**Kick-off: walking robot for gait research**

Our locomotion group needs a walking robot for its own experiments: two powered legs and a torso, no arms. It has to walk untethered long enough to measure energy use. We'll build three a year, one of them for a partner laboratory.

**Use**
- Indoors, on level floors and a treadmill.
- It walks and turns, stands on one foot with its weight shifted as far as the toe edge, and holds a two-footed crouch with the knees bent 60°.
- The torso turns 25° each way and leans 15° in any direction.
- Hip height between 0.9 and 1.15 m, for comparison with adult gait.
- It passes upright through a doorway 800 mm wide and 2,000 mm high.
- Mass: 80 kg.

**Energy**
- 48 V nominal, never above 60 V DC.
- 2.6 hours of walking at an average of 350 W, everything on board.

**Loads**
- A landing puts 1,600 N through one foot and mustn't hammer the gearing.
- A fall is caught by an overhead line at about 3 g: 2,600 N upward on the robot. The line hooks into an eye bolt with an M12 thread, which we supply.
- 1,000 hours of walking before any gearing is opened.

**Working with it**
- Each foot reports heel load and toe load separately.
- A button on the robot and a radio transmitter each cut motor power. The robot is always on its line when powered.
- Treadmill work needs a tubular guard round the pelvis, and a full humanoid with arms may follow. Leave places to bolt on both.

**Money**
- Parts and outside work: €120,000 per robot. Three a year won't repay dedicated tooling.

Processes and suppliers are open. Please come back with a layout, the joint torques and a list of what we'd still have to test.

**Design reasoning**

## What the joints must hold

The parts add up to an estimated 91.3 kg, above the 80 kg asked, so I size the joints for 91.3 × 9.81 = 896 N.

With the hip at 1,020 mm, the thigh is 425 mm, the shin 395 mm and the ankle 200 mm high. In a 60° crouch the knee lies 205 mm off the line from hip to ankle. Half the weight there gives 448 × 0.205 = 92 Nm. On one foot the body's midline is 108 mm from the hip roll axis: 896 × 0.108 = 97 Nm. Taking out the standing leg, which hangs outboard of that axis, raises this: its ankle drives alone, 5.4 kg at 76 mm, by 4 Nm. With the weight at the toe edge, 155 mm ahead of the ankle, the ankle holds 896 × 0.155 = 139 Nm. If the robot leans from the ankle until its hip stands above that edge, the knee is 80 mm behind it and holds 896 × 0.080 = 72 Nm.

## One drive, fifteen times

Turning and balancing take six driven axes in each leg, and the torso needs three. Fifteen different joints would be fifteen developments, so I want one drive of about 95 Nm. Forty-five bought precision gearheads a year would take a large share of the parts budget; we make the reducer ourselves.

The motor is a bought frameless one, 94 mm across, with 2.3 Nm rated and 7.2 Nm at its peak. It needs about 44:1. A single cycloidal stage of that ratio would put 44 ring rollers on a radius of 43.5 mm, 6.2 mm apart, and my rollers are 10 mm thick. So a 12 to 33 tooth chain comes first and a 16:1 cycloid second. The chain also puts the motor beside the reducer, which keeps the joint flat.

At an assumed efficiency of 0.94, 2.3 × 44 × 0.94 gives 95 Nm. Speed is 3,700 / 44 = 84 rpm, or 504°/s. The controller stops at 253 Nm. The chain then pulls 6.1 Nm / 12.3 mm = 500 N.

The hip roll needs more than 97 Nm, so its sprocket has 40 teeth: 115 Nm at 416°/s. Apart from a chain with four more links, no other part of that drive changes.

## Rolling contacts, and discs we can afford

Every loaded contact in the reducer rolls, because sliding would cost walking time. Each disc has its own needle roller on all sixteen ring pins and all six carrier pins. Two thin angular-contact bearings, 80 × 96 × 8 mm, carry the joint, preloaded by a shim ground for each reducer.

Discs of 60 HRC would last longest, but their lobes would need grinding or erosion after hardening, on 90 discs a year. I mill them from plate that comes at 450 HB, with lobes, bore and holes in one holding. I estimate the contact pressure at 990 MPa at rated torque (1,090 in the hip roll), where about 1,170 lasts, and at 1,610 MPa at the peak. Frequent peaks will wear them. How many 1,000 hours bring must be worked out from the gait before release; too many would call for harder, ground lobes. The needles run in separate hardened races.

## Keeping the ankle light

The ankle's 139 Nm is more than one drive gives continuously. Two drives placed at the ankle would also hang about 5.4 kg some 820 mm below the hip, where every step swings it. I set them back to back in the shin, reducers 555 mm and motors about 680 mm below the hip, and let them work the ankle through 88 mm cranks and two push rods. Moving together they pitch the foot with 190 Nm; moving against each other they roll it with 112 Nm.

The waist uses the same cases and cranks, with shorter rods, round a cross joint. A third drive on the pelvis turns it.

## Landing without hammering the gears

A stiff foot leaves only the 6 mm rubber sole. Even a constant 1,600 N over 6 mm absorbs under 10 J. So each foot slides on two 35 mm rods with a coil spring inside each: 34 N/mm a foot from a preload of about 70 N. A load of 1,600 N uses (1,600 − 70) / 34 = 45 mm of the 50 mm travel, and absorbs about 38 J. Polyurethane bumpers close both ends.

Under toe load the rods mustn't bind. Each runs in a lined bush at the barrel's mouth and on a guide band at its own upper end. Their middles are 62 mm apart extended and 112 mm closed. A load at the toe edge binds them only at a friction of 62 / (2 × 155) = 0.20, about twice that of greased PTFE.

The sole's plate presses on the foot through four film sensors of 1,000 N, one near each corner, which separates heel from toe.

## Torso and catch line

The battery could stand on top of the waist drives. That would lift its 9.5 kg by 243 mm on a robot that has to balance; upright, and with room for its cables, it would also bring the eye to about 2,000 mm, the height of the door. It stands in front of them instead, with the electronics on a rack behind.

The eye screws into a beam between the torso's sides. At the edge of its pockets the moment is 1,300 N × 178 mm = 231 Nm, and the stress 188 MPa. That calls for 7075 rather than 6061.

## Making three a year

Most loaded links are milled or turned from 7075-T6; foot plates, torso sides, motor cans and lighter brackets are of 6061. Flat guards, lids and panels are laser-cut. Covers are printed in nylon powder, since moulds would never pay. Large shells are split to fit the printer and bonded.

The thigh frame is pocketed from its outer side, then closed to a box by a screwed lid. I estimate 0.4° of twist at 80 Nm, and 4 mm at the foot for 100 N sideways. Whether the control can balance with that stays open; if not, the frame's 5 mm walls must be thickened.

Motors, bearings, rollers, chains, guide bands, encoders, rod ends, battery, contactor and computer are bought.

## Power, signals and stopping

The run needs 350 × 2.6 = 910 Wh. A 13-cell, 48 V, 23 Ah pack holds 1,100 Wh and charges to 54.6 V. It gives 250 A for ten seconds, less than all motors at full peak would draw, so the computer limits the total to 190 A.

Every drive has its own controller. Supplies branch at the pelvis and again on each thigh, and 22 mm conduits carry them past hip and knee. Two CAN buses include a stop line. The button and the radio receiver lie in series with the main contactor's coil and that line. There are no brakes, so a stopped robot sinks into its catch line.

## Assembly and upkeep

Reducers and motors are built first, then bolted to their plates, fitted with chains and tensioned. Feet join shins, shins join thighs, and whole legs, with their covers on, hang from the hip roll drives. The torso, its shells and the pelvis's boards and covers follow. All screwed covers come off again for cabling and service.

In the closed cases of shin and torso the motors slide on slotted feet and are clamped from outside, so those chains are tensioned with the case shut. Plugged holes give access for oil and the connecting link.

## Check against the brief

- Doorway: the size fits, about 685 of 800 mm wide and 1,812 of 2,000 mm high over the eye; the sway while it walks through is to be tested.
- Hip height: met, 1,020 mm unloaded; about 11 mm less standing, within 900 to 1,150 mm.
- Mass: missed, about 91 kg against 80. Even without its battery it would weigh 91.3 − 9.5 = 81.8 kg, so reaching 80 means lighter drives and links throughout. Question to the locomotion group, to be answered before release: can your experiments accept 91 kg?
- Crouch: the knee bends 80°, but 92 of 95 Nm with the weight shared evenly is too thin a margin on an estimated mass to count as held. How long the motors bear it must be worked out and tested; the remedy is the hip roll's 40 teeth, in a frame with room for them.
- One foot: met on rated torque at the knee, 72 of 95 Nm, and at the ankle, 139 of 190 Nm. The hip isn't shown: 101 of 115 Nm with only the ankle drives' share added. The full sum is due before release, and a higher ratio if it exceeds 115 Nm. Balance is to be tested, and so is the sole's front edge, which lies 16 mm ahead of its sensors.
- Walking and turning: to be tested. Beyond 15° of inward hip roll the other leg must be out of the way.
- Torso: met, 30° of turn for the 25° asked, and 20° of lean in pitch and in roll for 15°.
- Voltage: 54.6 V charged; that the power module's brake chopper holds it below 60 V when the motors brake is to be tested.
- 2.6 hours: met at 350 W until the pack has aged to 910 / 1,100 = 83% of its capacity. The 350 W itself is to be tested.
- Landing: springs take it in 45 of 50 mm. The reducers bear it with the knee up to 253 Nm / 1,600 N = 158 mm off the load's line, which the gait must keep to; the leg's structure is to be tested.
- Catch line: the beam holds 2,600 N, but 3 g at 91.3 kg is 2,690 N. That puts 188 × 2,690 / 2,600 = 195 MPa on the beam, where 7075 yields at about 500. The whole path needs a proof pull, of 1.25 × 2,690 = 3,360 N with the supplied eye bolt, before the robot first hangs from it.
- 1,000 hours: to be tested, discs first.
- Heel and toe load: provided; accuracy to be tested.
- Both stops: button and radio receiver are provided, the hand transmitter still has to be bought; to be tested.
- Guard and arms: lugs on pelvis and shoulders; strength to be tested once those parts exist.
- €120,000: not costed; quotes for parts and outside work must be added up against it before anything is ordered. One repeated drive, pre-hardened discs and printed covers serve it.

design.py (build123d, millimetres) builds the pieces and their assembly, and ends with product, the parts list, where each made piece names the folder of its shop programs. Part 1 of 5:

FILE: design.py
"""An armless walking robot with fifteen chain-and-cycloid drives and a spring under each ankle."""

import functools
import math
from bisect import bisect
from collections import defaultdict
from itertools import accumulate

from build123d import *


# ---- Axes; the left leg is at +x, the front at -y
WAIST_Z = 1320
HIP_X, HIP_ROLL_Z, HIP_Z = 108, 1060, 1020
KNEE_Z = 595
ANKLE_X, ANKLE_Z = 194, 200
TOE_OUT = {"left": 8, "right": 4}

# ---- Standard sizes
PITCH = {3: 0.5, 4: 0.7, 5: 0.8, 6: 1, 8: 1.25, 10: 1.5, 12: 1.75}  # ISO 261
CLEAR = {3: 3.4, 4: 4.5, 5: 5.5, 6: 6.6, 8: 9, 10: 11, 12: 13.5}  # ISO 273
HEAD_ROOM = {3: 6.5, 4: 8, 5: 10, 6: 11, 8: 15, 10: 18}  # DIN 974 counterbores
LEAD = 0.5  # lead-in chamfer of seats, spigots and shaft ends
SLIP, TIGHT = 0.03, 0.03  # play of a pilot, interference of a press fit
BEARING_TIGHT, BEARING_SLIP, FLOAT = 0.005, 0.01, 0.2  # interference of a bearing ring (k5, K7); play of one that floats (g5, H7), and the room behind it
WARM_TIGHT = 0.028  # P6 in aluminium, for an outer ring whose load turns: shrunk in at 120 C, still tight at 75 C; the bearing has C4 clearance
RING_PLAY = 0.15  # of the large pilots on a drive's ring
PIN_ZONE, FLAT_BAND = 0.02, 0.02  # position of the holes that a carrier's six pins enter at once; place of each flat of a sprocket's square
WIDE_ZONE, WIDE_SLIP = 0.05, 0.05  # position and play of those holes in a piece that spans several drives
SKIN, SEAM = 2.5, 1  # wall of the printed covers, and the groove at a seam
SLANT = {"Upper shell": (-25, -40, -25), "Chest shell": (-5, 46, -18), "Outer thigh cover left": (-18, 39, 7), "Outer thigh cover right": (-18, -39, -7)}

# ---- The common drive: z = 0 is the face of the plate that carries it, the motor lies along +x
PLATE_T, CASE_T = 6, 22  # floor under a drive, and its rim round the chain
CHAIN_PITCH, ROLLER_D, TOOTH_W, CHAIN_W = 6.35, 3.3, 2.8, 7.8  # ANSI 25
SMALL_TEETH, LARGE_TEETH, ROLL_TEETH, CENTRES = 12, 33, 40, 123.5  # 62 links; 66 on the hip roll, which holds the robot up on one leg
CHAIN_Z, HUB_L, HUB_WEB = -17, 12, 2
SMALL_HUB_D, LARGE_HUB_D, SMALL_SQUARE, LARGE_SQUARE, SQUARE_R = 17, 20, 9, 11, 2  # each sprocket sits on a square, and is screwed against the shaft's end
SPROCKET_Z = CHAIN_Z - TOOTH_W / 2
SHAFT_END = SPROCKET_Z + HUB_WEB
JOURNAL_D, JOURNAL_OD, JOURNAL_W, SHOULDER_D, LIP_D = 12, 24, 6, 15, 19  # bearing 6901, in the motor
INPUT_D, INPUT_OD, INPUT_W, INPUT_Z, INPUT_LIP_D = 15, 35, 11, -3, 30  # sealed bearing 6202, beside the chain: 2.6 kN at peak torque, against a static rating of 3.75
TAIL_OD, TAIL_W, TAIL_LIP_D = 32, 9, 28  # sealed bearing 6002, in the cap: 2.1 kN against 2.85
MAIN_D, MAIN_OD, MAIN_W, MAIN_SHOULDER_D, MAIN_Z = 80, 96, 8, 85, (1.5, 30.5)  # thin angular-contact bearings, whose seals keep the grease in the reducer
MAIN_TIGHT, SHIM_T, MAIN_PRELOAD = 0.01, 0.5, 0.02  # each shim is ground to the gap that its own reducer shows with the six screws tight, plus the preload
BAND_Z0, BAND_Z1, NECK_D = 12, 28, 77  # the discs lie between the necks of carrier and cap, which reach in past the ring's ears
RING_D, RING_Z0, RING_LIP_D, RING_LIP_Z, DRIVE_L = 116, 3.5, 100, 0.5, 41
RING_BOLTS, RING_BOLT_R, SPIGOT_H, SPIGOT_BORE = 12, 53, 1.8, 89
PINS, PIN_D, PIN_L, PIN_R, EAR_R, BAND_BORE = 16, 5, 20, 43.5, 4.5, 85  # a pin stands 3.5 deep in each ear: 53 MPa at peak torque, 20 at rated
STOP_T, STOP_BORE = 0.3, 88.6  # a steel ring under each main bearing closes the pins' holes
PIN_ROLLER_D, PIN_ROLLER_W, ROLLER_GAP = 10, 6, 0.2  # each disc has its own track roller on every ring pin, and loads it in the middle: 1.3 kN at peak torque, against a static rating of 2.9
DOWEL_D, DOWEL_L, DOWEL_ANGLE = 5, 12, 105  # two dowels take the torque from a ring to its link
RIM_HOLE_D, RIM_HOLE_L, RIM_HOLE_Z = 2.5, 4, 7  # a hook spanner turns the ring by these, when the encoder is zeroed
THROW, CAM_D, NEEDLE_OD, NEEDLE_W = 1.5, 20, 24, 7.5  # needle cage K 20 x 24 x 8, whose width is made under size
DISC_T, DISC_Z, RACE_D = 7.5, (12.3, 20.2), 27  # the needles run in a hardened ring, which is pressed into the disc
DISC_PLAY, LOBE_PLAY = 0.005, 0.02  # a side, at the reamed holes and ground cams, and at the hard-milled lobes: 9 minutes of arc in all
POSTS, POST_D, POST_R, POST_SEAT, COLLAR_D, CARRIER_T = 6, 10, 25, 3, 14, 10
POST_ROLLER_D, POST_ROLLER_W = 17, 8  # likewise on every carrier pin: 3.2 kN against 8.8
CAP_T = 12.5
HEAD_X, HEAD_H, HEAD_SCREW_Y = 65.5, 5, 7  # read head of the absolute encoder
CAN_D, STATOR_D, STATOR_BORE, STATOR_Z, STATOR_L = 100, 94, 60, 8, 26
ROTOR_D, ROTOR_BORE, ROTOR_Z, ROTOR_L = 59, 48, 13, 16
MOTOR_PILOT_D, MOTOR_BOSS_D, MOTOR_SCREW = 30, 62, (9, 24)  # the motor's screws stand clear of both strands
TAKE_UP = (-1, 4)  # the motor slides so far in its slots: enough for a chain that has worn 1.7 % longer
MOTOR_MID = CENTRES + sum(TAKE_UP) / 2  # plates and covers are centred here
CAN_FEET, CAN_FOOT_R, CAN_FOOT_T = [(-41.5, 37), (47.5, 32)], 4.5, 6  # where two drives lie back to back, the motor has four slotted feet, and is clamped from outside
CAN_FLOOR, LID_D, LID_Z, LID_WEB, LID_SCREW_Z, LEAD_HOLE_R, LEAD_HOLE_D = 6.5, 95, 35, 3, 38, 34, 10
LID_PLAY = 0.08  # H8/f7: the rotor stands 0.07 off centre at most, in an air gap of 0.5
REAR_BEARING_Z, SLEEVE_Z = 30, 41
MOTOR_RATED, MOTOR_PEAK, MOTOR_RPM = 2.3, 7.2, 3700
EFFICIENCY = 0.94  # 0.97 in the reducer, whose contacts all roll, and as much in the chain
REDUCER_PEAK = 253  # N m; each controller holds its motor to it, with 40 A (33 A on the hip roll) of the 47 A that both bear

# ---- Foot and spring unit, from the floor under the ankle
FOOT_W, TOE_Y, HEEL_Y, SOLE_T, FOOT_EDGE_Z, FOOT_TOP_Z, FOOT_FLOOR_Z = 168, -155, 128, 10, 22, 42, 13.5
ROD_X, ROD_D, ROD_BORE, ROD_Z0, ROD_Z1, SPRING_Z = 24, 35, 29, 32, 194, 50
BARREL_D, BARREL_BORE, BARREL_Z0, BARREL_Z1 = 45, 40, 116, 244
BUSH_D, BUSH_L, BUSH_Z, BUMPER_T = 39, 15, 118, 8
BAND_W, BAND_T, BAND_Z, PISTON_Z = 9.7, 1.5, 183, 181.5  # as in a fork, the upper guide rides on the rod: 62 from the bush when extended, 112 when closed
ROD_PLAY, BORE_PLAY = 0.07, 0.03  # the hard anodising takes up 0.03 of each
TRAVEL, SPRING_OD, SPRING_WIRE, SPRING_COILS, SPRING_PRELOAD = 50, 28, 4.5, 19, 2  # 17 N/mm each, and they yield from 70 N a foot
RIB_Y, RIB_Z, LEVER_T, SENSOR_Y = 30, 176, 12, 23.5
FOOT_BOX_Y = -72
# The sole is bonded to a plate of its own, which touches the foot only on a force sensor at each corner, and hangs on the middle of its springy spine
RUBBER_T, SOLE_PLATE_T, SOLE_RAIL, SOLE_PAD, SPINE_W, SOLE_SCREW_X = 6, 3, 24, 50, 40, 41
FORCE_PAD_D, FORCE_PAD_T, FORCE_PUCK_D, FORCE_PAD_SUNK, FORCE_PAD_INSET, FORCE_TAIL_Y = 25, 0.5, 18, 0.5, 16, -100
SENSOR_SPARE = 3  # of the travel sensor's stroke, beyond each end of the spring's

# ---- Cross joints and linkages of ankle and waist
PIVOT_D, PIVOT_BUSH_D, PIVOT_BUSH_L, FLANGE_D, FLANGE_T = 14, 18, 14, 22, 2  # flanged bush ISO 2795
LUG_T, PIVOT_SEAT, PIVOT_HEAD, PIVOT_PLAY = 15, 2, 1.5, 0.1
GIMBAL_X, GIMBAL_Y = 67, RIB_Y + 1 + LUG_T
FORK_Y, BRIDGE_Z, BRIDGE_T = 32, 72, 12
CRANK, CRANK_T, BALL_W, ANKLE_LEVER_ANGLE = 88, 8, 22, 10
BALL_Z = DRIVE_L - BALL_W / 2
ROD_END_L, ROD_END_NECK, LINK_D = 36, 24, 12  # M8 rod ends
CASE_Y, CASE_TIP_Y, CASE_HEAD, CASE_TAIL = 55, 34, 62, 181  # the case of two drives back to back
CASE_BOLT_X, CASE_HEAD_Y, CASE_TAIL_Y, CASE_POST = 7, 44, 24, (60, 44)
CASE_DOWEL_X, CASE_DOWEL_Y = 16.5, 39  # each half has a dowel in either end
CASE_X = -10  # the shin lies inboard of the ankle
POST_L, POST_X = 29, 23

# ---- Thigh and hip
KNEE_FACE, HIP_STEP = 210, 42  # the knee drive's face, and how much further out that of the hip pitch drive lies
THIGH_Y, THIGH_WALL, HIP_FLOOR, HIP_MOTOR_ANGLE, THIGH_BOARD_Z = 60, 5, 12, 50, -200
RIM_X, RIM_Z0, RIM_Z1, LID_T, LID_THREAD = 70, -158, -372, 3, 9  # the frame's rim falls toward the knee, and a lid on that slope closes it to a box
KNEE_PLATE_T, KNEE_CAP_D, KNEE_CAP_H = 10, 120, 32
CUP_D, CUP_Z0, CUP_Z1, CUP_GRIP, CUP_PILOT_D, CUP_BOLTS = 140, 6, 66, 10, 22, (12, 20)
CUP_DOWEL_D, CUP_DOWEL_L, CUP_DOWEL_Y = 6, 16, 17
ROLL_FACE_Y, ROLL_MOTOR_ANGLE, ARM_T, GUARD_T = -18, 20, 12, 4
UPPER_DOME_D, LOWER_DOME_D, DOME_H = 130, 114, 44
DOME_NUT_D, DOME_NUT_L = 7.1, 12  # clinched in the chain guard, so that the domes' screws end 5 short of the sprockets'
FLANGE_Z0, FLANGE_Z1, FLANGE_GRIP, HEAD_HALF, EAR_X, EAR_Y = 63, 77, 5.5, 42, 20, 21  # two ears of the roll plate reach back over its ring

# ---- Pelvis, from the face under it on which the hip yaw drives hang
PELVIS_Z = HIP_ROLL_Z + FLANGE_Z1 + DRIVE_L
PELVIS_X, PELVIS_FRONT, PELVIS_BACK, PELVIS_RIB = 156, -70, 160, 7
BOARD_W, BOARD_T, BOARD_HOLES, SPACER_L, STUD_L = 75, 1.6, (33, 19), 15, 6
BOARD_PITCH, BOARD_Z, PANEL_T = 103, 54, 4
CLIP_T = 1.2  # P-clips for the cables
WIRE_D, FEED_D, TRUNK_D, SHIN_FEED_D, SIGNAL_D = 3.4, 6.5, 8, 9, 4  # silicone wire of 2.5, 10 and 16 mm2; cable of 4 x 2.5 mm2; screened cable of bus or encoders
SUPPLY_X, MOTOR_X, ENCODER_X, PLUG_Y, PLUG_L = -21, 0, 21, -21, 10  # keyed plugs face outward along the lower edge, so that those of a covered board are reached too
SUPPLY_PITCH, POLE_PITCH = 7.2, 6.5  # XT60 and MR60 plugs
SOCKET_X, SOCKET_Y, SENSOR_X, SENSOR_PLUG_Y = 14, 33, -33, 6  # bus in and out along the upper edge; the sensors' socket faces upward

# ---- Waist and torso, from the middle of the waist cross
CROSS_X, CROSS_W, YOKE_T, LUG_R = 44, 24, 11, 16
BASE_X, BASE_FRONT, BASE_BACK, BASE_Z0, BASE_Z1 = 200, -148, 58, 45, 57
SIDE_T, SIDE_Y, BEAM_Z0, BEAM_Z1, RAIL_T, RAIL_H = 10, 58, 420, 440, 8, 54
SHELL_X, SHELL_Y, SHELL_TOP, SHELL_SEAM, SHELL_WALL, SHELL_SCREWS = 243, 42, 465, 222, 3, (150, 432)
HOOP_D, HOOP_Y, HOOP_Z, HOOP_R, HOOP_TOP = 12, 35, 36, 28, 165
BATTERY = (290, 78, 222)  # 13 cells in series, 1.1 kWh
BATTERY_POLES = {"charge": 60, "minus": 105, "plus": 130}
LUG_L = 30  # a cable of 16 mm2 leaves its lug straight for so long

HARD_ALU, ALU = "aluminium 7075-T6", "aluminium 6061-T6"


def polar(r, angle, x=0, y=0):
    return x + r * math.cos(math.radians(angle)), y + r * math.sin(math.radians(angle))


def circle_of(r, count, start=0, x=0, y=0):
    return [polar(r, start + 360 * k / count, x, y) for k in range(count)]


def corners(x, y, x0=0, y0=0):
    return [(x0 + i * x, y0 + j * y) for i in (-1, 1) for j in (-1, 1)]


def face(axis, at):
    """The plane at that coordinate, looking along axis ("+x" to "-z"). Its own x and y are the other two of x, y, z in that order; on "-x", "+y" and "-z" the second is turned round."""
    k, sign = "xyz".index(axis[1]), int(axis[0] + "1")
    return Plane([at * (i == k) for i in range(3)], x_dir=(k == 0) * Vector(0, 1, 0) + (k > 0) * Vector(1, 0, 0), z_dir=[sign * (i == k) for i in range(3)])


def spots(axis, at, points):
    """Places on that face, z outward; points are given in the two other coordinates, in the order x, y, z."""
    k, plane = "xyz".index(axis[1]), face(axis, at)
    return [Plane([*p[:k], at, *p[k:]], x_dir=plane.x_dir, z_dir=plane.z_dir).location for p in points]


def outline(points):
    """A flat face from corners (u, v) or (u, v, radius)."""
    with BuildSketch(mode=Mode.PRIVATE) as sketch:
        with BuildLine():
            Polyline(*[p[:2] for p in points], close=True)
        make_face()
        for p in points:
            if len(p) > 2 and p[2]:
                fillet(sketch.vertices().sort_by_distance((p[0], p[1], 0))[0], p[2])
    return sketch.sketch.face()


def oblong(u0, u1, v0, v1, r=0):
    return outline([(u0, v0, r), (u1, v0, r), (u1, v1, r), (u0, v1, r)])


def disc(r, u=0, v=0):
    return Face(Wire.make_circle(r, Plane((u, v, 0))))


def hull(*circles):
    """The face that a band makes round circles (u, v, radius), which are listed anticlockwise."""
    ways = []
    for (u0, v0, r0), (u1, v1, r1) in zip(circles, circles[1:] + circles[:1]):
        ways.append(math.degrees(math.atan2(v1 - v0, u1 - u0) - math.acos((r0 - r1) / math.hypot(u1 - u0, v1 - v0))))
    edges = []
    for k, (u, v, r) in enumerate(circles):
        a, (u1, v1, r1) = ways[k - 1], circles[(k + 1) % len(circles)]
        sweep = (ways[k] - a) % 360
        edges.append(Edge.make_three_point_arc(*[polar(r, a + sweep * t, u, v) for t in (0, 0.5, 1)]))
        edges.append(Edge.make_line(polar(r, ways[k], u, v), polar(r1, ways[k], u1, v1)))
    return Face(Wire(edges))


def softened(shape, hollow, proud=0):
    """Rounds the hollow corners of a flat face, and with proud its outer ones."""
    flat = max(shape.faces(), key=lambda f: f.area)
    for radius, inner in ((hollow, True), (proud, False)):
        picked = []
        for corner in flat.vertices() if radius else ():
            at = Vector(corner)
            ways = [e.tangent_at(t) * (1 - 2 * t) for e in flat.edges() for t in (0, 1) if (e.position_at(t) - at).length < 1e-4]
            if (ways[0] + ways[1]).length > 0.05 and flat.is_inside(at + (ways[0] + ways[1]).normalized() * 0.05) != inner:
                picked.append(corner)
        flat = flat.fillet_2d(radius, picked) if picked else flat
    return flat


def frame(origin, x_dir, z_dir):
    return Plane(origin, x_dir=x_dir, z_dir=z_dir).location


def other_hand(piece):
    with BuildPart() as part:
        add(mirror(piece, about=Plane.YZ, mode=Mode.PRIVATE))
    return part.part


def slanted(piece, name):
    """A large cover, turned as it lies corner to corner in the printer."""
    with BuildPart() as part:
        add(piece.moved(Rot(*SLANT[name])))
    return part.part


def pad(shape, axis, a, b, mode=Mode.ADD):
    """Extrudes a flat face along "x", "y" or "z" from a to b. Its u and v are the two other coordinates, in the order x, y, z."""
    plane = {"x": Plane.YZ.offset(a), "y": Plane.XZ.offset(-a), "z": Plane.XY.offset(a)}[axis]
    extrude(shape.moved(plane.location), b - a, dir=[float(axis == k) for k in "xyz"], mode=mode)


def pocket(shape, axis, a, b):
    pad(shape, axis, a, b, Mode.SUBTRACT)


def spun(points):
    """The solid that a half section (radius, z) or (radius, z, chamfer) makes about z."""
    line = []
    for k, p in enumerate(points):
        here = Vector(p[0], 0, p[1])
        if len(p) > 2:
            line += [here + (Vector(q[0], 0, q[1]) - here).normalized() * p[2] for q in (points[k - 1], points[(k + 1) % len(points)])]
        else:
            line.append(here)
    return Solid.revolve(Face(Wire.make_polygon(line)), 360, Axis.Z)


def turned(points, places=(Location(),), mode=Mode.ADD):
    """Revolves a half section, at each of the places."""
    shape = spun(points)
    add([shape.moved(at) for at in places], mode=mode)


def drilled(places, d, depth, lead=0):
    mouth = [(d / 2 + lead, 0), (d / 2, -lead)] if lead else [(d / 2, 0)]
    turned([(0, 0), *mouth, (d / 2, -depth), (0, -depth)], places, Mode.SUBTRACT)


def tapped(places, m, depth):
    """Blind thread, with the tap drill three pitches deeper."""
    core, end = (m - PITCH[m]) / 2, -depth - 3 * PITCH[m]
    turned([(0, 0), (m / 2, 0), (m / 2, -depth), (core, -depth), (core, end), (0, end)], places, Mode.SUBTRACT)


def reamed(places, d, depth):
    """Blind seat for a dowel, with the drill 1 deeper."""
    r, core = (d + SLIP) / 2, d / 2 - 0.05
    turned([(0, 0), (r, 0), (r, -depth), (core, -depth), (core, -depth - 1), (0, -depth - 1)], places, Mode.SUBTRACT)


def counterbored(places, m, head, depth):
    big, small = HEAD_ROOM[m] / 2, CLEAR[m] / 2
    turned([(0, 0), (big, 0), (big, -head), (small, -head), (small, -depth), (0, -depth)], places, Mode.SUBTRACT)


def sleeve(bore, d, z0, z1, edge=0):
    with BuildPart() as part:
        ends = [(d / 2, z0, edge), (d / 2, z1, edge)] if edge else [(d / 2, z0), (d / 2, z1)]
        inside = [(bore / 2, z1, edge), (bore / 2, z0, edge)] if edge and bore else [(bore / 2, z1), (bore / 2, z0)]
        turned(ends + inside)
    return part.part


# ======== Sculpted covers are lofted through rows
def cross_section(x, y0, y1, z0, z1, n, mid, slope, side):
    """The outline across X at x: y0 to y1 wide at height mid, z0 to z1 high. n: 2 an ellipse, 3 full, 6 nearly square; (above, below) if they differ. Both halves lean in from mid by slope, the draft."""
    y, half, edges = (y0 + y1) / 2, (y1 - y0) / 2, []
    for high, power in zip((z1 - mid, z0 - mid), n if isinstance(n, tuple) else (n, n)):
        if abs(high) < 1e-6:
            edges.append(Edge.make_line((x, y1, mid), (x, y0, mid)))
            continue
        lean = min(slope * abs(high), 0.6 * half)
        turns = [k * math.pi / 400 for k in range(401)]
        rise = [abs(math.sin(t)) ** (2 / power) if 0 < k < 400 else 0 for k, t in enumerate(turns)]
        fine = [Vector(x, y + (half - lean * r) * math.copysign(abs(math.cos(t)) ** (2 / power), math.cos(t)), mid + high * r) for t, r in zip(turns, rise)]
        run = [0, *accumulate((b - a).length for a, b in zip(fine, fine[1:]))]
        spots = [(bisect(run, s := run[-1] * k / 12) - 1, s) for k in range(1, 12)]
        points = [fine[0], *(fine[i] + (fine[i + 1] - fine[i]) * ((s - run[i]) / (run[i + 1] - run[i])) for i, s in spots), fine[-1]]
        ways = [Vector(0, -lean, way * high).normalized() * (run[-1] / 12) for way in (1, -1)]
        edges.append(Edge.make_spline(points, ways, parameters=list(range(13)), scale=False))
    return Wire([edges[side < 0], Edge.make_line((x, y0, mid), (x, y1, mid))] if side else edges)


def rounded(s, depth, how):
    """Rows that close the end s over depth: a "dome", a barrel about "y" or "z" (which narrows at its tip, for draft), or "flat" with an edge of that radius."""
    x, y0, y1, z0, z1, n, mid = s
    y, out = (y0 + y1) / 2, []
    for f in (0.12, 0.2, 0.3, 0.4, 0.5, 0.6, 0.7, 0.8, 0.87, 0.93, 0.97, 0.99, 1):
        fy, fz = {"dome": (f, f), "y": (1, f), "z": (f, 1 - (1 - f) ** 4 * 1.3), "flat": (1, 1)}[how]
        edge = abs(depth) * (1 - f) * (how == "flat")
        out.append((x + depth * (1 - math.sqrt(1 - f * f)), y + (y0 - y) * fy + edge, y + (y1 - y) * fy - edge, mid + (z0 - mid) * fz + edge, mid + (z1 - mid) * fz - edge, n, mid))
    return out


def even(rows):
    """Rows at even steps, on curves that pass through the given ones and never overshoot them: a loft through uneven sections bulges."""
    flat = [(*r[:5], *(r[5] if isinstance(r[5], tuple) else (r[5], r[5])), r[6]) for r in rows]
    steps = [math.hypot(b[0] - a[0], max(abs(v - u) for u, v in zip(a[1:5], b[1:5]))) for a, b in zip(flat, flat[1:])]
    rates = [[(v - u) / h for u, v in zip(a, b)] for a, b, h in zip(flat, flat[1:], steps)]
    slopes = [rates[0], *([2 * p * q / (p + q) if p * q > 0 else 0 for p, q in zip(a, b)] for a, b in zip(rates, rates[1:])), rates[-1]]
    out, count = [], min(max(round(sum(steps) / 15), 20), 40)
    for i in range(count):
        s, k = i * sum(steps) / (count - 1), 0
        while k < len(steps) - 1 and s > steps[k]:
            s, k = s - steps[k], k + 1
        t, h = s / steps[k], steps[k]
        r = [(1 + 2 * t) * (1 - t) ** 2 * a + t * (1 - t) ** 2 * h * p + t * t * (3 - 2 * t) * b + t * t * (t - 1) * h * q for a, b, p, q in zip(flat[k], flat[k + 1], slopes[k], slopes[k + 1])]
        out.append((*r[:5], (r[5], r[6]), r[7]))
    return out


def laid(rows, wall, start, end, past):
    rows = [(*r[:5], r[5] if len(r) > 5 else 2.5, r[6] if len(r) > 6 else (r[3] + r[4]) / 2) for r in rows]
    if wall:
        slope = lambda k, i: (rows[min(k + 1, len(rows) - 1)][i] - rows[max(k - 1, 0)][i]) / (rows[min(k + 1, len(rows) - 1)][0] - rows[max(k - 1, 0)][0])
        rows = [(r[0], *(r[i] + wall * math.hypot(1, slope(k, i)) * (1 if i % 2 else -1) for i in range(1, 5)), *r[5:]) for k, r in enumerate(rows)]
    for way, how in ((1, start), (-1, end)):
        first, rest = (rows[0], rows[1:]) if way > 0 else (rows[-1], rows[-2::-1])
        first = (first[0] + way * (wall if how else -past * bool(wall)), *first[1:])
        rows = ((rounded(first, way * max(how[0] - wall, 1), how[1]) if how else [first]) + rest)[::way]
    return even(rows)


def body(rows, wall=0.0, start=None, end=None, side=0, past=1.0, draft=0, at=Plane.XY):
    """A smooth solid along X through rows (x, y0, y1, z0, z1, n, mid); n and mid may be left off; mid = z0 (a flat bottom) is for solid bodies with square or dome ends only.
    start, end: (depth, "dome", "y", "z" or "flat") closes that end inside the first or last x, round or with an edge radius, and the next row lies further in than depth; None cuts it square and leaves it open.
    With wall: the room inside, which runs past an open end. side: 1 or -1 gives only what lies above or below mid; a room then reaches 1 past it, so that a half shell is the one less the other. at: where X, Y and Z lie."""
    rows = [(*r[:6], r[6] - side * bool(wall)) for r in laid(rows, wall, start, end, past)]
    near = [(rows[max(k - 1, 0)], rows[min(k + 1, len(rows) - 1)]) for k in range(len(rows))]
    steep = [min(math.hypot(1, max(abs(b[1] - a[1]), abs(b[2] - a[2])) / (b[0] - a[0])), 4) for a, b in near]
    return Solid.make_loft([at * cross_section(*r, math.tan(math.radians(draft)) * s, side) for r, s in zip(rows, steep)])


# ======== The common drive
SEAT_D, MAIN_SEAT_D = JOURNAL_OD - BEARING_TIGHT, MAIN_OD - 0.015
STUB_D, MAIN_STUB_D = JOURNAL_D + BEARING_TIGHT, MAIN_D + MAIN_TIGHT
BAND_MID, TAIL_Z = (BAND_Z0 + BAND_Z1) / 2, BAND_Z1 + LEAD
CAMS = {1: (BAND_Z0 + LEAD, BAND_MID), -1: (BAND_MID, BAND_Z1 - LEAD)}
JOURNALS = {INPUT_D + BEARING_TIGHT: (INPUT_Z - LEAD, INPUT_Z + INPUT_W), INPUT_D - BEARING_SLIP: (TAIL_Z, TAIL_Z + TAIL_W)}
POST_HOLE_D, POST_ROLLER_Z = POST_ROLLER_D + 2 * (THROW + DISC_PLAY), [BAND_Z1 - k * (POST_ROLLER_W + 0.05) for k in (2, 1)]
PIN_ROLLER_Z, COLLAR_Z = (BAND_MID - ROLLER_GAP / 2 - PIN_ROLLER_W, BAND_MID + ROLLER_GAP / 2), POST_ROLLER_Z[0] - 0.1
GROOVE_Z0, GROOVE_Z1 = PIN_ROLLER_Z[0] - 0.05, PIN_ROLLER_Z[1] + PIN_ROLLER_W + 0.05
EAR_Z0, EAR_Z1 = MAIN_Z[0] + MAIN_W + STOP_T, MAIN_Z[1] - STOP_T
SHIM_Z = MAIN_Z[1] + MAIN_W - MAIN_PRELOAD
RING_GROOVES = [(PIN_R + PIN_ROLLER_D / 2 + 0.5, GROOVE_Z0, GROOVE_Z1), (RING_D / 2 - 3.5, GROOVE_Z0, 24)]  # radius, from, to: room for the rollers, and lightening
POST_SPOTS = circle_of(POST_R, POSTS, 30)
RING_SPOTS = circle_of(RING_BOLT_R, RING_BOLTS)
DOWEL_SPOTS = [polar(RING_BOLT_R, side * DOWEL_ANGLE) for side in (-1, 1)]
PIN_SPOTS = circle_of(PIN_R, PINS)
RIM_HOLES = [Rot(0, 0, (k + 0.5) * 360 / RING_BOLTS) * spots("+x", RING_D / 2, [(0, RIM_HOLE_Z)])[0] for k in range(RING_BOLTS)]
MOTOR_SPOTS = corners(*MOTOR_SCREW)
CAN_FOOT_SPOTS = [(x, side * y) for x, y in CAN_FEET for side in (-1, 1)]
LID_SCREWS = [Rot(0, 0, a) * spots("+x", CAN_D / 2, [(0, LID_SCREW_Z)])[0] for a in (0, 120, 240)]
LEAD_HOLE = polar(LEAD_HOLE_R, 180)
DOME_SCREWS = circle_of(LID_D / 2 - 4, 2, 90)


def make_carrier():
    """Closed, so that it keeps the grease in; its rim and its boss guide the first disc and its needle cage. The input bearing stands out of it, as its pilot in the plate."""
    seat, floor, lip, neck = (INPUT_OD - WARM_TIGHT) / 2, INPUT_Z + INPUT_W, INPUT_LIP_D / 2, MAIN_Z[0] + MAIN_W
    with BuildPart() as part:
        turned([(seat, 0, 0.3), (MAIN_SHOULDER_D / 2, 0, LEAD), (MAIN_SHOULDER_D / 2, MAIN_Z[0], 0.3), (MAIN_STUB_D / 2, MAIN_Z[0]), (MAIN_STUB_D / 2, neck, LEAD), (NECK_D / 2, neck), (NECK_D / 2, BAND_Z0, 0.3),
                (LIP_D / 2, BAND_Z0), (LIP_D / 2, floor + LEAD), (lip, floor + LEAD), (lip, floor), (seat, floor)])
        pocket(disc(NECK_D / 2 - 2.5) - disc(lip - 1), "z", CARRIER_T, BAND_Z0)  # for the pins' collars
        drilled(spots("+z", CARRIER_T, POST_SPOTS), POST_D - TIGHT, CARRIER_T, 0.3)
        drilled(spots("+z", CARRIER_T, circle_of(POST_R + 3, POSTS)), 15, CARRIER_T - 2)  # lightening
    return part.part


def make_carrier_cap():
    """A push fit in its main bearing, on the pins and on the shaft, so that it lifts off by hand when the shim is fitted."""
    seat, floor, top, shoulder, stub = (TAIL_OD - WARM_TIGHT) / 2, TAIL_Z + TAIL_W, BAND_Z1 + CAP_T, SHIM_Z + SHIM_T, (MAIN_D - BEARING_SLIP) / 2
    with BuildPart() as part:
        turned([(seat, BAND_Z1, LEAD), (NECK_D / 2, BAND_Z1, 0.3), (NECK_D / 2, MAIN_Z[1]), (stub, MAIN_Z[1], LEAD), (stub, shoulder), (MAIN_SHOULDER_D / 2, shoulder), (MAIN_SHOULDER_D / 2, top, 0.3),
                (LIP_D / 2, top), (LIP_D / 2, floor + LEAD), (TAIL_LIP_D / 2, floor + LEAD), (TAIL_LIP_D / 2, floor), (seat, floor)])
        drilled(spots("-z", BAND_Z1, POST_SPOTS), POST_D + SLIP, POST_SEAT, LEAD)
        drilled(spots("-z", BAND_Z1, POST_SPOTS), 6, CAP_T)  # M6
        drilled(spots("-z", BAND_Z1, circle_of(POST_R + 3, POSTS)), 16, CAP_T - 2)  # lightening
    return part.part


def make_preload_shim(thick=SHIM_T):
    with BuildPart() as part:
        pad(disc(MAIN_SHOULDER_D / 2 - 0.2) - disc(MAIN_D / 2 + 0.15), "z", 0, thick)
    return part.part


def make_pin_stop_ring():
    with BuildPart() as part:
        pad(disc(MAIN_OD / 2 - 0.15) - disc(STOP_BORE / 2), "z", 0, STOP_T)
    return part.part


def make_carrier_pin():
    """Hollow, for the carrier bolt, which pulls the cap onto its end and its collar onto the carrier. It reaches into the plate as a dowel, short of the floor."""
    r, low, top = POST_D / 2, 0.3 - POST_SEAT, BAND_Z1 + POST_SEAT
    with BuildPart() as part:
        turned([(CLEAR[6] / 2, low), (r, low, 0.3), (r, CARRIER_T), (COLLAR_D / 2, CARRIER_T), (COLLAR_D / 2, COLLAR_Z), (r, COLLAR_Z), (r, top, 0.3), (CLEAR[6] / 2, top)])
    return part.part


def make_ring_housing():
    """Each ring pin stands in an ear of both lips, and its two rollers in the groove between. The lower rim centres the encoder ring."""
    r, bore, rim, ears = RING_D / 2, MAIN_SEAT_D / 2, (RING_LIP_D - 0.05) / 2, PIN_R - EAR_R - 0.2
    with BuildPart() as part:
        turned([(bore, RING_LIP_Z, 0.3), (rim, RING_LIP_Z, 0.3), (rim, RING_Z0), (r, RING_Z0, LEAD), (r, DRIVE_L, LEAD), (bore, DRIVE_L, 0.3), (bore, EAR_Z1), (ears, EAR_Z1), (ears, EAR_Z0), (bore, EAR_Z0)])
        pocket(softened(disc(BAND_BORE / 2) - [disc(EAR_R, *p) for p in PIN_SPOTS], 0, 3.2), "z", EAR_Z0, EAR_Z1)
        for deep, z0, z1 in RING_GROOVES:
            pocket(disc(deep), "z", z0, z1)
        drilled(spots("+z", EAR_Z1, PIN_SPOTS), PIN_D - MAIN_TIGHT, EAR_Z1 - EAR_Z0)
        tapped(spots("+z", DRIVE_L, RING_SPOTS), 5, 12)
        reamed(spots("+z", DRIVE_L, DOWEL_SPOTS), DOWEL_D, DOWEL_L / 2)
        drilled(RIM_HOLES, RIM_HOLE_D, RIM_HOLE_L)
    return part.part


def lobe_point(t):
    """The rollers' path round the disc, less a roller's radius and the play."""
    path = Vector(PIN_R * math.cos(t) - THROW * math.cos(PINS * t), PIN_R * math.sin(t) - THROW * math.sin(PINS * t))
    out = Vector(PIN_R * math.cos(t) - THROW * PINS * math.cos(PINS * t), PIN_R * math.sin(t) - THROW * PINS * math.sin(PINS * t))
    return path - out.normalized() * (PIN_ROLLER_D / 2 + LOBE_PLAY)


def make_cycloid_disc(stock=0):
    """stock is what is left on the faces for grinding."""
    # Plate that comes hardened to 450 HB, so that no quench follows the cut. A roller presses a lobe with 990 MPa at rated torque, where 1170 last, and with 1610 at the peak, where 2000 dent it.
    # Lobes of 60 HRC would need a form grinder or wire erosion
    lobes, steps, top = PINS - 1, 24, DISC_T + stock
    with BuildPart() as part:
        with BuildSketch(Plane.XY.offset(-stock)):
            with BuildLine():
                for k in range(0, lobes * steps, 2):
                    ThreePointArc(*[lobe_point(2 * math.pi * (k + i - 1) / (lobes * steps)) for i in range(3)])
            make_face()
        extrude(amount=top + stock)
        drilled(spots("+z", top, [(0, 0)]), RACE_D - TIGHT, top + stock, 0.3 + stock)
        drilled(spots("+z", top, POST_SPOTS), POST_HOLE_D, top + stock)
    return part.part


def make_needle_race():
    """It lies just under both faces of its disc."""
    bore, r, low, high = NEEDLE_OD / 2, RACE_D / 2, 0.1, DISC_T - 0.1
    with BuildPart() as part:
        turned([(bore, low), (r, low, 0.3), (r, high, 0.3), (bore, high, 0.3)])
    return part.part


def drive_square(across):
    """The end of a shaft, with the thread for the sprocket's screw."""
    half = (across - SLIP) / 2
    pocket(disc(across) - oblong(-half, half, -half, half, SQUARE_R + 0.1), "z", SHAFT_END, SPROCKET_Z + HUB_L + 0.2)
    tapped(spots("-z", SHAFT_END, [(0, 0)]), 6, 12)


def make_eccentric_shaft():
    """It is located in the input bearing, and floats in the cap's."""
    (first, (z0, z1)), (second, (z2, z3)) = JOURNALS.items()
    neck, shoulder = INPUT_D / 2 - 0.2, CAM_D / 2 - THROW - 0.1  # the first needle cage passes over the shoulder
    with BuildPart() as part:
        turned([(0, SHAFT_END), (neck, SHAFT_END), (neck, z0 - LEAD), (first / 2, z0), (first / 2, z1), (shoulder, z1), (shoulder, z2 - FLOAT), (second / 2, z2 - FLOAT), (second / 2, z3, LEAD), (0, z3)])
        for side, span in CAMS.items():
            pad(disc(CAM_D / 2 - DISC_PLAY, side * THROW), "z", *span)
        drive_square(LARGE_SQUARE)
        drilled(spots("+z", z3, [(0, 0)]), 9, z3 - z1)  # lightening
    return part.part


def pitch_radius(teeth):
    return CHAIN_PITCH / 2 / math.sin(math.pi / teeth)


def tip_radius(teeth):
    return CHAIN_PITCH / 2 * (0.6 + 1 / math.tan(math.pi / teeth))


def sprocket(teeth, hub, square):
    """ANSI 25 teeth: a seat for each roller, and flanks that open toward the tip. The square is blind, so that the screw's head bears all round."""
    r, seat, tip, low = pitch_radius(teeth), ROLLER_D / 2 + 0.05, tip_radius(teeth), SPROCKET_Z
    land = math.degrees(0.6 / tip)
    with BuildPart() as part:
        with BuildSketch(Plane.XY.offset(low)):
            with BuildLine():
                for k in range(teeth):
                    a, half = 360 * k / teeth, 180 / teeth
                    root = [polar(seat, a + 180 + side * 58, *polar(r, a)) for side in (1, 0, -1)]
                    Line(polar(tip, a - half + land), root[0])
                    ThreePointArc(*root)
                    Line(root[2], polar(tip, a + half - land))
                    ThreePointArc(*[polar(tip, a + half + side * land) for side in (-1, 0, 1)])
            make_face()
        extrude(amount=TOOTH_W)
        pad(disc(hub / 2), "z", low, low + HUB_L)
        pocket(oblong(-square / 2, square / 2, -square / 2, square / 2, SQUARE_R), "z", SHAFT_END, low + HUB_L)
        drilled(spots("-z", low, [(0, 0)]), CLEAR[6], HUB_WEB)
        if teeth > SMALL_TEETH:
            d = round(r - hub / 2 - 8)
            drilled(spots("+z", low + TOOTH_W, circle_of(hub / 2 + 3 + d / 2, POSTS, 30)), d, TOOTH_W)  # lightening
    return part.part


def make_large_sprocket():
    return sprocket(LARGE_TEETH, LARGE_HUB_D, LARGE_SQUARE)


def make_roll_sprocket():
    return sprocket(ROLL_TEETH, LARGE_HUB_D, LARGE_SQUARE)


def make_small_sprocket():
    return sprocket(SMALL_TEETH, SMALL_HUB_D, SMALL_SQUARE)


def chain_line(teeth, extra):
    return hull((0, 0, tip_radius(teeth) + extra), (CENTRES, 0, tip_radius(SMALL_TEETH) + extra))


def make_chain(teeth):
    """Closed by a connecting link. Its side plates are two bands, joined over the teeth"""
    with BuildPart() as part:
        pad(chain_line(teeth, 1.2) - chain_line(teeth, -3), "z", CHAIN_Z - CHAIN_W / 2, CHAIN_Z + CHAIN_W / 2)
        pocket(chain_line(teeth, 0.05), "z", CHAIN_Z - TOOTH_W / 2 - 0.2, CHAIN_Z + TOOTH_W / 2 + 0.2)
    return part.part


def motor_can(edge=0):
    seat, boss = CAN_FLOOR - JOURNAL_W, MOTOR_BOSS_D / 2
    with BuildPart(mode=Mode.PRIVATE) as part:
        turned([(LIP_D / 2, -2), ((MOTOR_PILOT_D - 0.1) / 2, -2, LEAD), ((MOTOR_PILOT_D - 0.1) / 2, 0), (boss, 0, LEAD), (boss, 3), (CAN_D / 2, 3, edge) if edge else (CAN_D / 2, 3), (CAN_D / 2, DRIVE_L, LEAD), (LID_D / 2, DRIVE_L, LEAD),
                (LID_D / 2, LID_Z), (STATOR_D / 2 + 0.02, LID_Z), (STATOR_D / 2 + 0.02, STATOR_Z), (STATOR_D / 2 - 2, STATOR_Z), (STATOR_D / 2 - 2, CAN_FLOOR), (SEAT_D / 2, CAN_FLOOR, LEAD),
                (SEAT_D / 2, seat), (LIP_D / 2, seat)])
        drilled(LID_SCREWS, CLEAR[3], 4)
    return part.part


def make_motor_can():
    with BuildPart() as part:
        add(motor_can(1))
        drilled(spots("-z", 0, MOTOR_SPOTS), 4, CAN_FLOOR)  # M4
    return part.part


def take_up(x, y, d, way=1):
    """The slot for a pilot or screw of the motor; way is -1 where the slot moves with the motor."""
    return hull(*[(x + way * travel, y, d / 2) for travel in TAKE_UP])


def make_footed_motor_can():
    feet = [hull((0, y, CAN_FOOT_R), (x - TAKE_UP[x < 0], y, CAN_FOOT_R)) for x, y in CAN_FOOT_SPOTS]
    with BuildPart() as part:
        add(motor_can())
        pad(softened(disc(CAN_D / 2) + feet, 3) - disc(STATOR_D / 2), "z", 3, CAN_FOOT_T)
        for p in CAN_FOOT_SPOTS:
            pad(take_up(*p, 2 * CAN_FOOT_R, -1), "z", 0, 3)
            pocket(take_up(*p, CLEAR[4], -1), "z", 0, CAN_FOOT_T)
    return part.part


def make_motor_lid():
    """The rear bearing floats in it."""
    r, web, bore, seat = (LID_D - LID_PLAY) / 2, LID_Z + LID_WEB, (JOURNAL_OD + BEARING_SLIP) / 2, REAR_BEARING_Z + JOURNAL_W + FLOAT
    with BuildPart() as part:
        turned([(bore, REAR_BEARING_Z, LEAD), (16, REAR_BEARING_Z, LEAD), (16, LID_Z), (r, LID_Z, LEAD), (r, DRIVE_L, LEAD), (r - 8, DRIVE_L, LEAD), (r - 8, web), (LIP_D / 2, web, 0.3),
                (LIP_D / 2, seat), (bore, seat)])
        drilled(spots("+z", web, [LEAD_HOLE]), LEAD_HOLE_D, LID_WEB)
        drilled(spots("+z", DRIVE_L, DOME_SCREWS), 3, DRIVE_L - LID_Z)  # M3
        tapped([at * Pos(0, 0, r - CAN_D / 2) for at in LID_SCREWS], 3, 5)
    return part.part


def make_motor_shaft():
    r, neck, shoulder, hub, top = STUB_D / 2, JOURNAL_D / 2 - 0.2, SHOULDER_D / 2, ROTOR_BORE / 2 - 0.02, REAR_BEARING_Z + JOURNAL_W - LEAD
    with BuildPart() as part:
        turned([(0, SHAFT_END), (neck, SHAFT_END), (neck, -1), (r, -0.5), (r, CAN_FLOOR), (shoulder, CAN_FLOOR), (shoulder, ROTOR_Z - 1.5), (hub + 1, ROTOR_Z - 1.5), (hub + 1, ROTOR_Z), (hub, ROTOR_Z),
                (hub, ROTOR_Z + ROTOR_L, LEAD), (shoulder, ROTOR_Z + ROTOR_L), (shoulder, REAR_BEARING_Z), (r, REAR_BEARING_Z), (r, top, LEAD), (0, top)])
        drilled(spots("+z", top, [(0, 0)]), 6.05, 2)  # the encoder's magnet
        drilled(spots("+z", ROTOR_Z + ROTOR_L, circle_of(15.5, 6)), 12.5, ROTOR_L + 1.5)  # lightening
        drive_square(SMALL_SQUARE)
    return part.part


def make_motor_stator():
    """Its three flying leads leave through the lid in a sleeve."""
    with BuildPart() as part:
        add(sleeve(STATOR_BORE, STATOR_D, STATOR_Z, STATOR_Z + STATOR_L, LEAD))
        pad(disc(LEAD_HOLE_D / 2 - 0.4, *LEAD_HOLE), "z", STATOR_Z + STATOR_L, SLEEVE_Z)
    return part.part


def make_motor_encoder():
    web = LID_Z + LID_WEB
    with BuildPart() as part:
        turned([(0, web - 1.2), (LIP_D / 2 - 0.05, web - 1.2), (LIP_D / 2 - 0.05, web), (13, web), (13, DRIVE_L - 0.5), (0, DRIVE_L - 0.5)])
        pad(oblong(-19, -11, -5, 5), "z", web + 0.2, DRIVE_L - 0.2)  # keyed socket
    return part.part


def make_read_head():
    with BuildPart() as part:
        pad(oblong(RING_LIP_D / 2 + 0.5, HEAD_X, -9, 9), "z", 0, 1.8)
        pad(oblong(HEAD_X - 5, HEAD_X + 5, -11, 11, 1), "z", 0, HEAD_H)
        drilled(spots("-z", 0, [(HEAD_X, y) for y in (-HEAD_SCREW_Y, HEAD_SCREW_Y)]), 3, HEAD_H)
    return part.part


def drive_holes(at, footed=False, slip=SLIP):
    """What a plate has for a drive whose frame is at."""
    drilled([at], INPUT_OD + SLIP, 0.1 - INPUT_Z, LEAD)
    drilled([at], INPUT_LIP_D, PLATE_T)
    drilled([at * Pos(*p) for p in POST_SPOTS], POST_D + slip, POST_SEAT)
    drilled([at * Pos(*p) for p in POST_SPOTS], CLEAR[6], PLATE_T)
    drilled([at * Pos(HEAD_X, y) for y in (-HEAD_SCREW_Y, HEAD_SCREW_Y)], CLEAR[3], PLATE_T)
    for slot in [take_up(CENTRES, 0, MOTOR_PILOT_D), *[take_up(CENTRES + x, y, CLEAR[4]) for x, y in MOTOR_SPOTS if not footed]]:
        extrude(slot.moved(at), PLATE_T, dir=-Plane(at).z_dir, mode=Mode.SUBTRACT)
    if footed:
        tapped([at * Pos(CENTRES + x, y) for x, y in CAN_FOOT_SPOTS], 4, PLATE_T + 1.5)


def spigot(at, thick):
    """The pilot and dowel holes by which a link so thick sits on a drive's ring; at lies on the ring's face, in its axes."""
    r = (MAIN_OD - RING_PLAY) / 2
    turned([(SPIGOT_BORE / 2, 0), (SPIGOT_BORE / 2, -SPIGOT_H), (r, -SPIGOT_H, 0.3), (r, 0)], [at])
    drilled([at * Pos(*p, thick) for p in DOWEL_SPOTS], DOWEL_D + SLIP, thick)


# ======== Standard parts
SCREW_HEADS = {"ISO4762": {3: (5.5, 3, 2.5), 4: (7, 4, 3), 5: (8.5, 5, 4), 6: (10, 6, 5), 8: (13, 8, 6), 10: (16, 10, 8)}, "ISO7380": {3: (5.7, 1.65, 2), 4: (7.6, 2.2, 2.5), 5: (9.5, 2.75, 3), 6: (10.5, 3.3, 4), 8: (14, 4.4, 5)}}


def make_screw(standard, m, length):
    d, high, key = SCREW_HEADS[standard][m]
    head = [(d / 2, high, m / 10)] if standard == "ISO4762" else [(d / 2, 0.15 * high), (0.42 * d, 0.55 * high), (0.62 * key, high)]
    with BuildPart() as part:
        turned([(0, -length), (m / 2, -length, 0.12 * m), (m / 2, 0), (d / 2, 0), *head, (0, high)])
        with BuildSketch(Plane.XY.offset(high)):
            RegularPolygon(key / 2, 6, major_radius=False)
        extrude(amount=-0.55 * high, mode=Mode.SUBTRACT)
    return part.part


def make_pivot_bush():
    with BuildPart() as part:
        low = FLANGE_T - PIVOT_BUSH_L
        turned([(PIVOT_D / 2, low), (PIVOT_BUSH_D / 2, low, 0.3), (PIVOT_BUSH_D / 2, 0), (FLANGE_D / 2, 0), (FLANGE_D / 2, FLANGE_T), (PIVOT_D / 2, FLANGE_T)])
    return part.part


def make_rod_end():
    """The eye lies about z, the M8 shank along x."""
    with BuildPart() as part:
        Cylinder(13, 7)
        turned([(0, 10), (4, 10), (4, ROD_END_L, 0.6), (0, ROD_END_L)], [Rot(0, 90, 0)])
        Sphere(9.05, mode=Mode.SUBTRACT)
    return part.part

def make_rod_end_ball():
    """With its two flared spacers."""
    with BuildPart() as part:
        Sphere(9)
        half = [(7.5, BALL_W / 2), (7.5, BALL_W / 2 - 1), (5.3, BALL_W / 2 - 3)]
        turned([(0, BALL_W / 2), *half, *[(r, -z) for r, z in half[::-1]], (0, -BALL_W / 2)])
        Cylinder(4.03, BALL_W, mode=Mode.SUBTRACT)
    return part.part


def make_nut(high, collar=0):
    """M8; with a collar for a nylon insert."""
    with BuildPart() as part:
        with BuildSketch():
            RegularPolygon(6.5, 6, major_radius=False)
        extrude(amount=high)
        turned([(4, 0), (6.5, 0), (7.6, 0.8), (7.6, high - 0.8), (6.5, high), (4, high)], mode=Mode.INTERSECT)
        if collar:
            turned([(4, high), (6.1, high), (6.1, high + collar, 0.9), (4, high + collar)])
    return part.part


def clip_foot(d):
    """From a cable to its clip's screw."""
    return d / 2 + 7


def make_cable_clip(d):
    """A P-clip: the cable runs along y, the screw stands at +x."""
    r = d / 2 + CLIP_T
    with BuildPart() as part:
        pad(disc(r, 0, r + 0.2) + oblong(0, clip_foot(d) + 4, 0, 2 * CLIP_T) - disc(d / 2, 0, r + 0.2), "y", -4, 4)
        drilled(spots("+z", 2 * CLIP_T, [(clip_foot(d), 0)]), CLEAR[3], 2 * CLIP_T)
    return part.part


def make_standoff():
    """M3, male below and female above."""
    with BuildPart() as part:
        with BuildSketch():
            RegularPolygon(2.75, 6, major_radius=False)
        extrude(amount=SPACER_L)
        turned([(0, -STUD_L), (1.5, -STUD_L, 0.3), (1.5, 0), (0, 0)])
        tapped([Pos(0, 0, SPACER_L)], 3, STUD_L + 1)
    return part.part


def socket_height(high):
    return min(high / 2, 13)


def boxed_unit(w, h, high, m, ear=9, railed=False):
    """A bought unit in a case w x h, with an ear for a screw at each end, as thick as that screw."""
    with BuildPart() as part:
        pad(oblong(-w / 2, w / 2, -h / 2, h / 2, 3), "z", 0, high)
        pad(oblong(-w / 2 - ear, w / 2 + ear, -min(h / 2 - 3, 12), min(h / 2 - 3, 12), 2), "z", 0, m)
        pad(oblong(4 - w / 2, w / 2 - 4, -h / 2 - 4, h / 2 + 4), "z", socket_height(high) - 7, socket_height(high) + 7)  # a row of keyed sockets and covered studs, one for each lead
        drilled(spots("+z", m, ear_spots(w, ear)), CLEAR[m], m)
        if railed:
            pocket(oblong(6 - w / 2, w / 2 - 6, -h / 2, h / 2), "z", 0, 1)  # it stands on a rail at each end, clear of the screws that come through from the plate's other face
    return part.part


def ear_spots(w, ear=9):
    return [(side * (w + ear) / 2, 0) for side in (-1, 1)]


def board_spots(at):
    return [at * Pos(*p) for p in corners(*BOARD_HOLES)]


def make_controller_board():
    with BuildPart() as part:
        pad(oblong(-BOARD_W / 2, BOARD_W / 2, -BOARD_W / 2, BOARD_W / 2, 4), "z", 0, BOARD_T)
        drilled(board_spots(Pos(0, 0, BOARD_T)), 3.2, BOARD_T)
    return part.part


# ======== Foot and spring unit
ROD_SPOTS = [(-ROD_X, 0), (ROD_X, 0)]
LEVER_SCREWS = corners(9, RIB_Y - 6.5)
LEVER_Y, LEVER_Z = polar(CRANK, ANKLE_LEVER_ANGLE)
LEVER_X = CASE_T + BALL_Z - BALL_W / 2
LEVER_RELIEF, LEVER_RELIEF_H = [(50, 12), (10, 56, 6), (30, 80), (50, 80)], 8
FOOT_BOX = (72, 30, 22, 3)
FOOT_LAMP = spots("-y", FOOT_BOX_Y - FOOT_BOX[1] / 2 - 4, [(0, FOOT_FLOOR_Z + 7)])[0]
FOOT_CLIP = Pos(0, 6 - RIB_Y, FOOT_TOP_Z)
FORCE_PADS = [(side * (FOOT_W / 2 - FORCE_PAD_INSET), y) for side in (-1, 1) for y in (TOE_Y + FORCE_PAD_INSET, HEEL_Y - FORCE_PAD_INSET)]
SOLE_SCREWS, SOLE_PLATE_Z = [(-SOLE_SCREW_X, 0), (SOLE_SCREW_X, 0)], RUBBER_T + SOLE_PLATE_T
SENSOR_REACH = TRAVEL + SENSOR_SPARE  # how far the travel sensor's rod can still go in with the foot hanging
BAND_GROOVE = BARREL_BORE / 2 - 0.4, (BARREL_BORE - ROD_PLAY) / 2 - BAND_T, BAND_Z, BAND_Z + BAND_W + 0.1  # radius of its collars and its floor, from, to
SPRING_TOP, SPACER_Z0, SPACER_Z1 = BARREL_Z1 + BUMPER_T, BUSH_Z + BUSH_L, PISTON_Z - BUMPER_T


def footprint():
    return oblong(-FOOT_W / 2, FOOT_W / 2, TOE_Y, HEEL_Y, 6)


def sole_window():
    return oblong(SOLE_RAIL - FOOT_W / 2, FOOT_W / 2 - SOLE_RAIL, TOE_Y + SOLE_PAD, HEEL_Y - SOLE_PAD, 8)


def make_sole():
    """A frame, so that the floor never presses on the sole plate's spine, and the screws in the middle stay open."""
    with BuildPart() as part:
        pad(footprint() - sole_window(), "z", 0, RUBBER_T)
    return part.part


def make_sole_plate():
    """The spine takes the floor's friction in its own plane, and under 2 % of the weight"""
    spine = oblong(-SPINE_W / 2, SPINE_W / 2, TOE_Y, HEEL_Y) + oblong(-SOLE_SCREW_X - 8, SOLE_SCREW_X + 8, -16, 16, 6)
    with BuildPart() as part:
        pad(footprint(), "z", 0, SOLE_PLATE_T)
        for window in (sole_window() - spine).faces():
            pocket(softened(window, 0, 4), "z", 0, SOLE_PLATE_T)
        drilled(spots("+z", SOLE_PLATE_T, ROD_SPOTS), HEAD_ROOM[10], SOLE_PLATE_T)  # the guide rods' screws pass
        drilled(spots("+z", SOLE_PLATE_T, SOLE_SCREWS), CLEAR[5], SOLE_PLATE_T)
    return part.part


def make_force_sensor():
    """The film lies in its bed, and its load puck stands on the sole plate."""
    top = SOLE_T + FORCE_PAD_SUNK
    with BuildPart() as part:
        turned([(0, SOLE_PLATE_Z), (FORCE_PUCK_D / 2, SOLE_PLATE_Z), (FORCE_PUCK_D / 2, top - FORCE_PAD_T), (FORCE_PAD_D / 2, top - FORCE_PAD_T), (FORCE_PAD_D / 2, top), (0, top)])
    return part.part


def make_foot_sensor_lamp():
    with BuildPart() as part:
        pad(disc(2.5), "z", 0, 4)
        fillet(part.edges().sort_by(Axis.Z)[-1], 2)
    return part.part


def make_foot_plate():
    x, crown, rib = FOOT_W / 2, ROD_X + 23, 4
    with BuildPart() as part:
        pad(footprint(), "z", SOLE_T, FOOT_TOP_Z)
        pad(outline([(-x, SOLE_T), (x, SOLE_T), (x, FOOT_EDGE_Z), (crown, FOOT_TOP_Z), (-crown, FOOT_TOP_Z), (-x, FOOT_EDGE_Z)]), "y", TOE_Y, HEEL_Y, Mode.INTERSECT)
        pad(outline([(TOE_Y, SOLE_T), (HEEL_Y, SOLE_T), (HEEL_Y, FOOT_EDGE_Z), (RIB_Y, FOOT_TOP_Z), (-RIB_Y, FOOT_TOP_Z), (TOE_Y, FOOT_EDGE_Z)]), "x", -x, x, Mode.INTERSECT)
        for end, way in ((TOE_Y, 1), (HEEL_Y, -1)):  # ribs run from the crown to the four corners
            edge, near = end + way * rib, -way * (RIB_Y + 2)
            pocket(outline([(-crown + 1, near, 6), (crown - 1, near, 6), (x - 12, edge, 6), (12 - x, edge, 6)]), "z", FOOT_FLOOR_Z, FOOT_TOP_Z)
            for side in (-1, 1):
                pocket(outline([(side * (crown + 3), -way * 4, 6), (side * (x - rib), -way * 4, 6), (side * (x - rib), edge + way * 2, 5.5), (side * (crown + 3), near, 6)]), "z", FOOT_FLOOR_Z, FOOT_TOP_Z)
        for side in (-1, 1):
            pocket(oblong(4 - crown, crown - 4, *sorted((side * 13, side * (RIB_Y - 2))), 6), "z", SOLE_T, FOOT_TOP_Z - 14)
        for x, y in FORCE_PADS:  # shallow beds for the force sensors and their flat tails
            for bed in (disc(FORCE_PAD_D / 2 + 0.5, x, y), hull((x, y, 4), (x, FORCE_TAIL_Y, 4)), hull((x, FORCE_TAIL_Y, 4), (0, FORCE_TAIL_Y, 4))):
                pocket(bed, "z", SOLE_T, SOLE_T + FORCE_PAD_SUNK)
        for p in SOLE_SCREWS:  # two pads hold the sole plate off the underside
            pad(disc(6.5, *p), "z", SOLE_PLATE_Z, SOLE_T)
        tapped(spots("-z", SOLE_PLATE_Z, SOLE_SCREWS), 5, 11)
        drilled(spots("+z", FOOT_FLOOR_Z, [(0, FORCE_TAIL_Y)]), 8, FOOT_FLOOR_Z - SOLE_T)
        tapped([FOOT_CLIP * Pos(clip_foot(3), 0)], 3, 6)
        drilled(spots("+z", FOOT_TOP_Z, ROD_SPOTS), ROD_D, FOOT_TOP_Z - ROD_Z0, LEAD)
        counterbored(spots("-z", SOLE_T, ROD_SPOTS), 10, 11, ROD_Z0 - SOLE_T)
        tapped(spots("+z", FOOT_TOP_Z, [(0, SENSOR_Y)]), 4, 9)
        drilled(spots("+z", FOOT_FLOOR_Z, [(u, FOOT_BOX_Y) for u, _ in ear_spots(FOOT_BOX[0])]), 3, FOOT_FLOOR_Z - SOLE_T)  # M3
    return part.part


def make_guide_rod():
    """The spring stands inside it. Two collars hold its guide band, and the lower one is the retainer"""
    r, collar, floor, high = (ROD_D - ROD_PLAY) / 2, *BAND_GROOVE[:2], BAND_GROOVE[3]
    with BuildPart() as part:
        turned([(5, ROD_Z0), (r, ROD_Z0, LEAD), (r, PISTON_Z), (collar, PISTON_Z), (collar, BAND_Z), (floor, BAND_Z), (floor, high), (collar, high), (collar, ROD_Z1, 0.3),
                (ROD_BORE / 2, ROD_Z1, LEAD), (ROD_BORE / 2, SPRING_Z), (5, SPRING_Z)])  # M10 through its base
    return part.part


def make_bush_spacer():
    bore, r, high = ROD_D / 2 + 0.6, BARREL_BORE / 2 - 0.1, SPACER_Z1 - SPACER_Z0
    with BuildPart() as part:
        turned([(bore, 0), (r, 0, 0.3), (r, high, 0.3), (bore, high)])
    return part.part


def make_ankle_spring():
    return sleeve(SPRING_OD - 2 * SPRING_WIRE, SPRING_OD, 0, SPRING_TOP - SPRING_Z)


def pivot_seats(places, through=0):
    """Each takes the end of a pivot pin, and its M8 screw in a blind thread or through a wall so thick."""
    drilled(places, PIVOT_D, PIVOT_SEAT)
    if through:
        drilled(places, 8, through)
    else:
        tapped(places, 8, PIVOT_SEAT + 11)


def make_pivot_pin():
    """Hollow, for its screw; it stands in a seat, so that the screw isn't bent. z = 0 is the outside of the lug"""
    r, bore, head = (PIVOT_D - SLIP) / 2, 8.4 / 2, FLANGE_T + PIVOT_PLAY
    with BuildPart() as part:
        turned([(bore, -LUG_T - 1 - PIVOT_SEAT), (r, -LUG_T - 1 - PIVOT_SEAT, 0.3), (r, head), (10, head), (10, head + PIVOT_HEAD, 0.3), (bore, head + PIVOT_HEAD)])
    return part.part


def make_spring_housing():
    waist = math.sqrt((BARREL_D / 2 + 8.5) ** 2 - ROD_X**2)  # an R8.5 groove between the barrels
    twin = disc(BARREL_D / 2, -ROD_X) + outline([(-ROD_X, 0), (0, -waist), (ROD_X, 0), (0, waist)]) + disc(BARREL_D / 2, ROD_X) - disc(8.5, 0, waist) - disc(8.5, 0, -waist)
    with BuildPart() as part:
        pad(twin, "z", BARREL_Z0, RIB_Z)
        pad(housing_top(), "z", RIB_Z, BARREL_Z1)
        drilled(spots("+z", BARREL_Z1, ROD_SPOTS), BARREL_BORE + BORE_PLAY, BARREL_Z1 - SPACER_Z0, LEAD)
        drilled(spots("+z", SPACER_Z0, ROD_SPOTS), BUSH_D + 0.01, BUSH_L)  # H7; the bush is made over size for it
        drilled(spots("-z", BARREL_Z0, ROD_SPOTS), ROD_D + 1, BUSH_Z - BARREL_Z0)
        tapped(spots("+z", BARREL_Z1, LEVER_SCREWS), 6, 14)
        pivot_seats(spots("-y", -RIB_Y, [(0, ANKLE_Z)]) + spots("+y", RIB_Y, [(0, ANKLE_Z)]))
        tapped(spots("-z", RIB_Z, [(0, SENSOR_Y)]), 6, 9)
    return part.part


def housing_top():
    return hull((-ROD_X, 0, BARREL_D / 2), *[(u, v, 6.5) for u, v in (LEVER_SCREWS[0], LEVER_SCREWS[2])], (ROD_X, 0, BARREL_D / 2), *[(u, v, 6.5) for u, v in (LEVER_SCREWS[3], LEVER_SCREWS[1])])
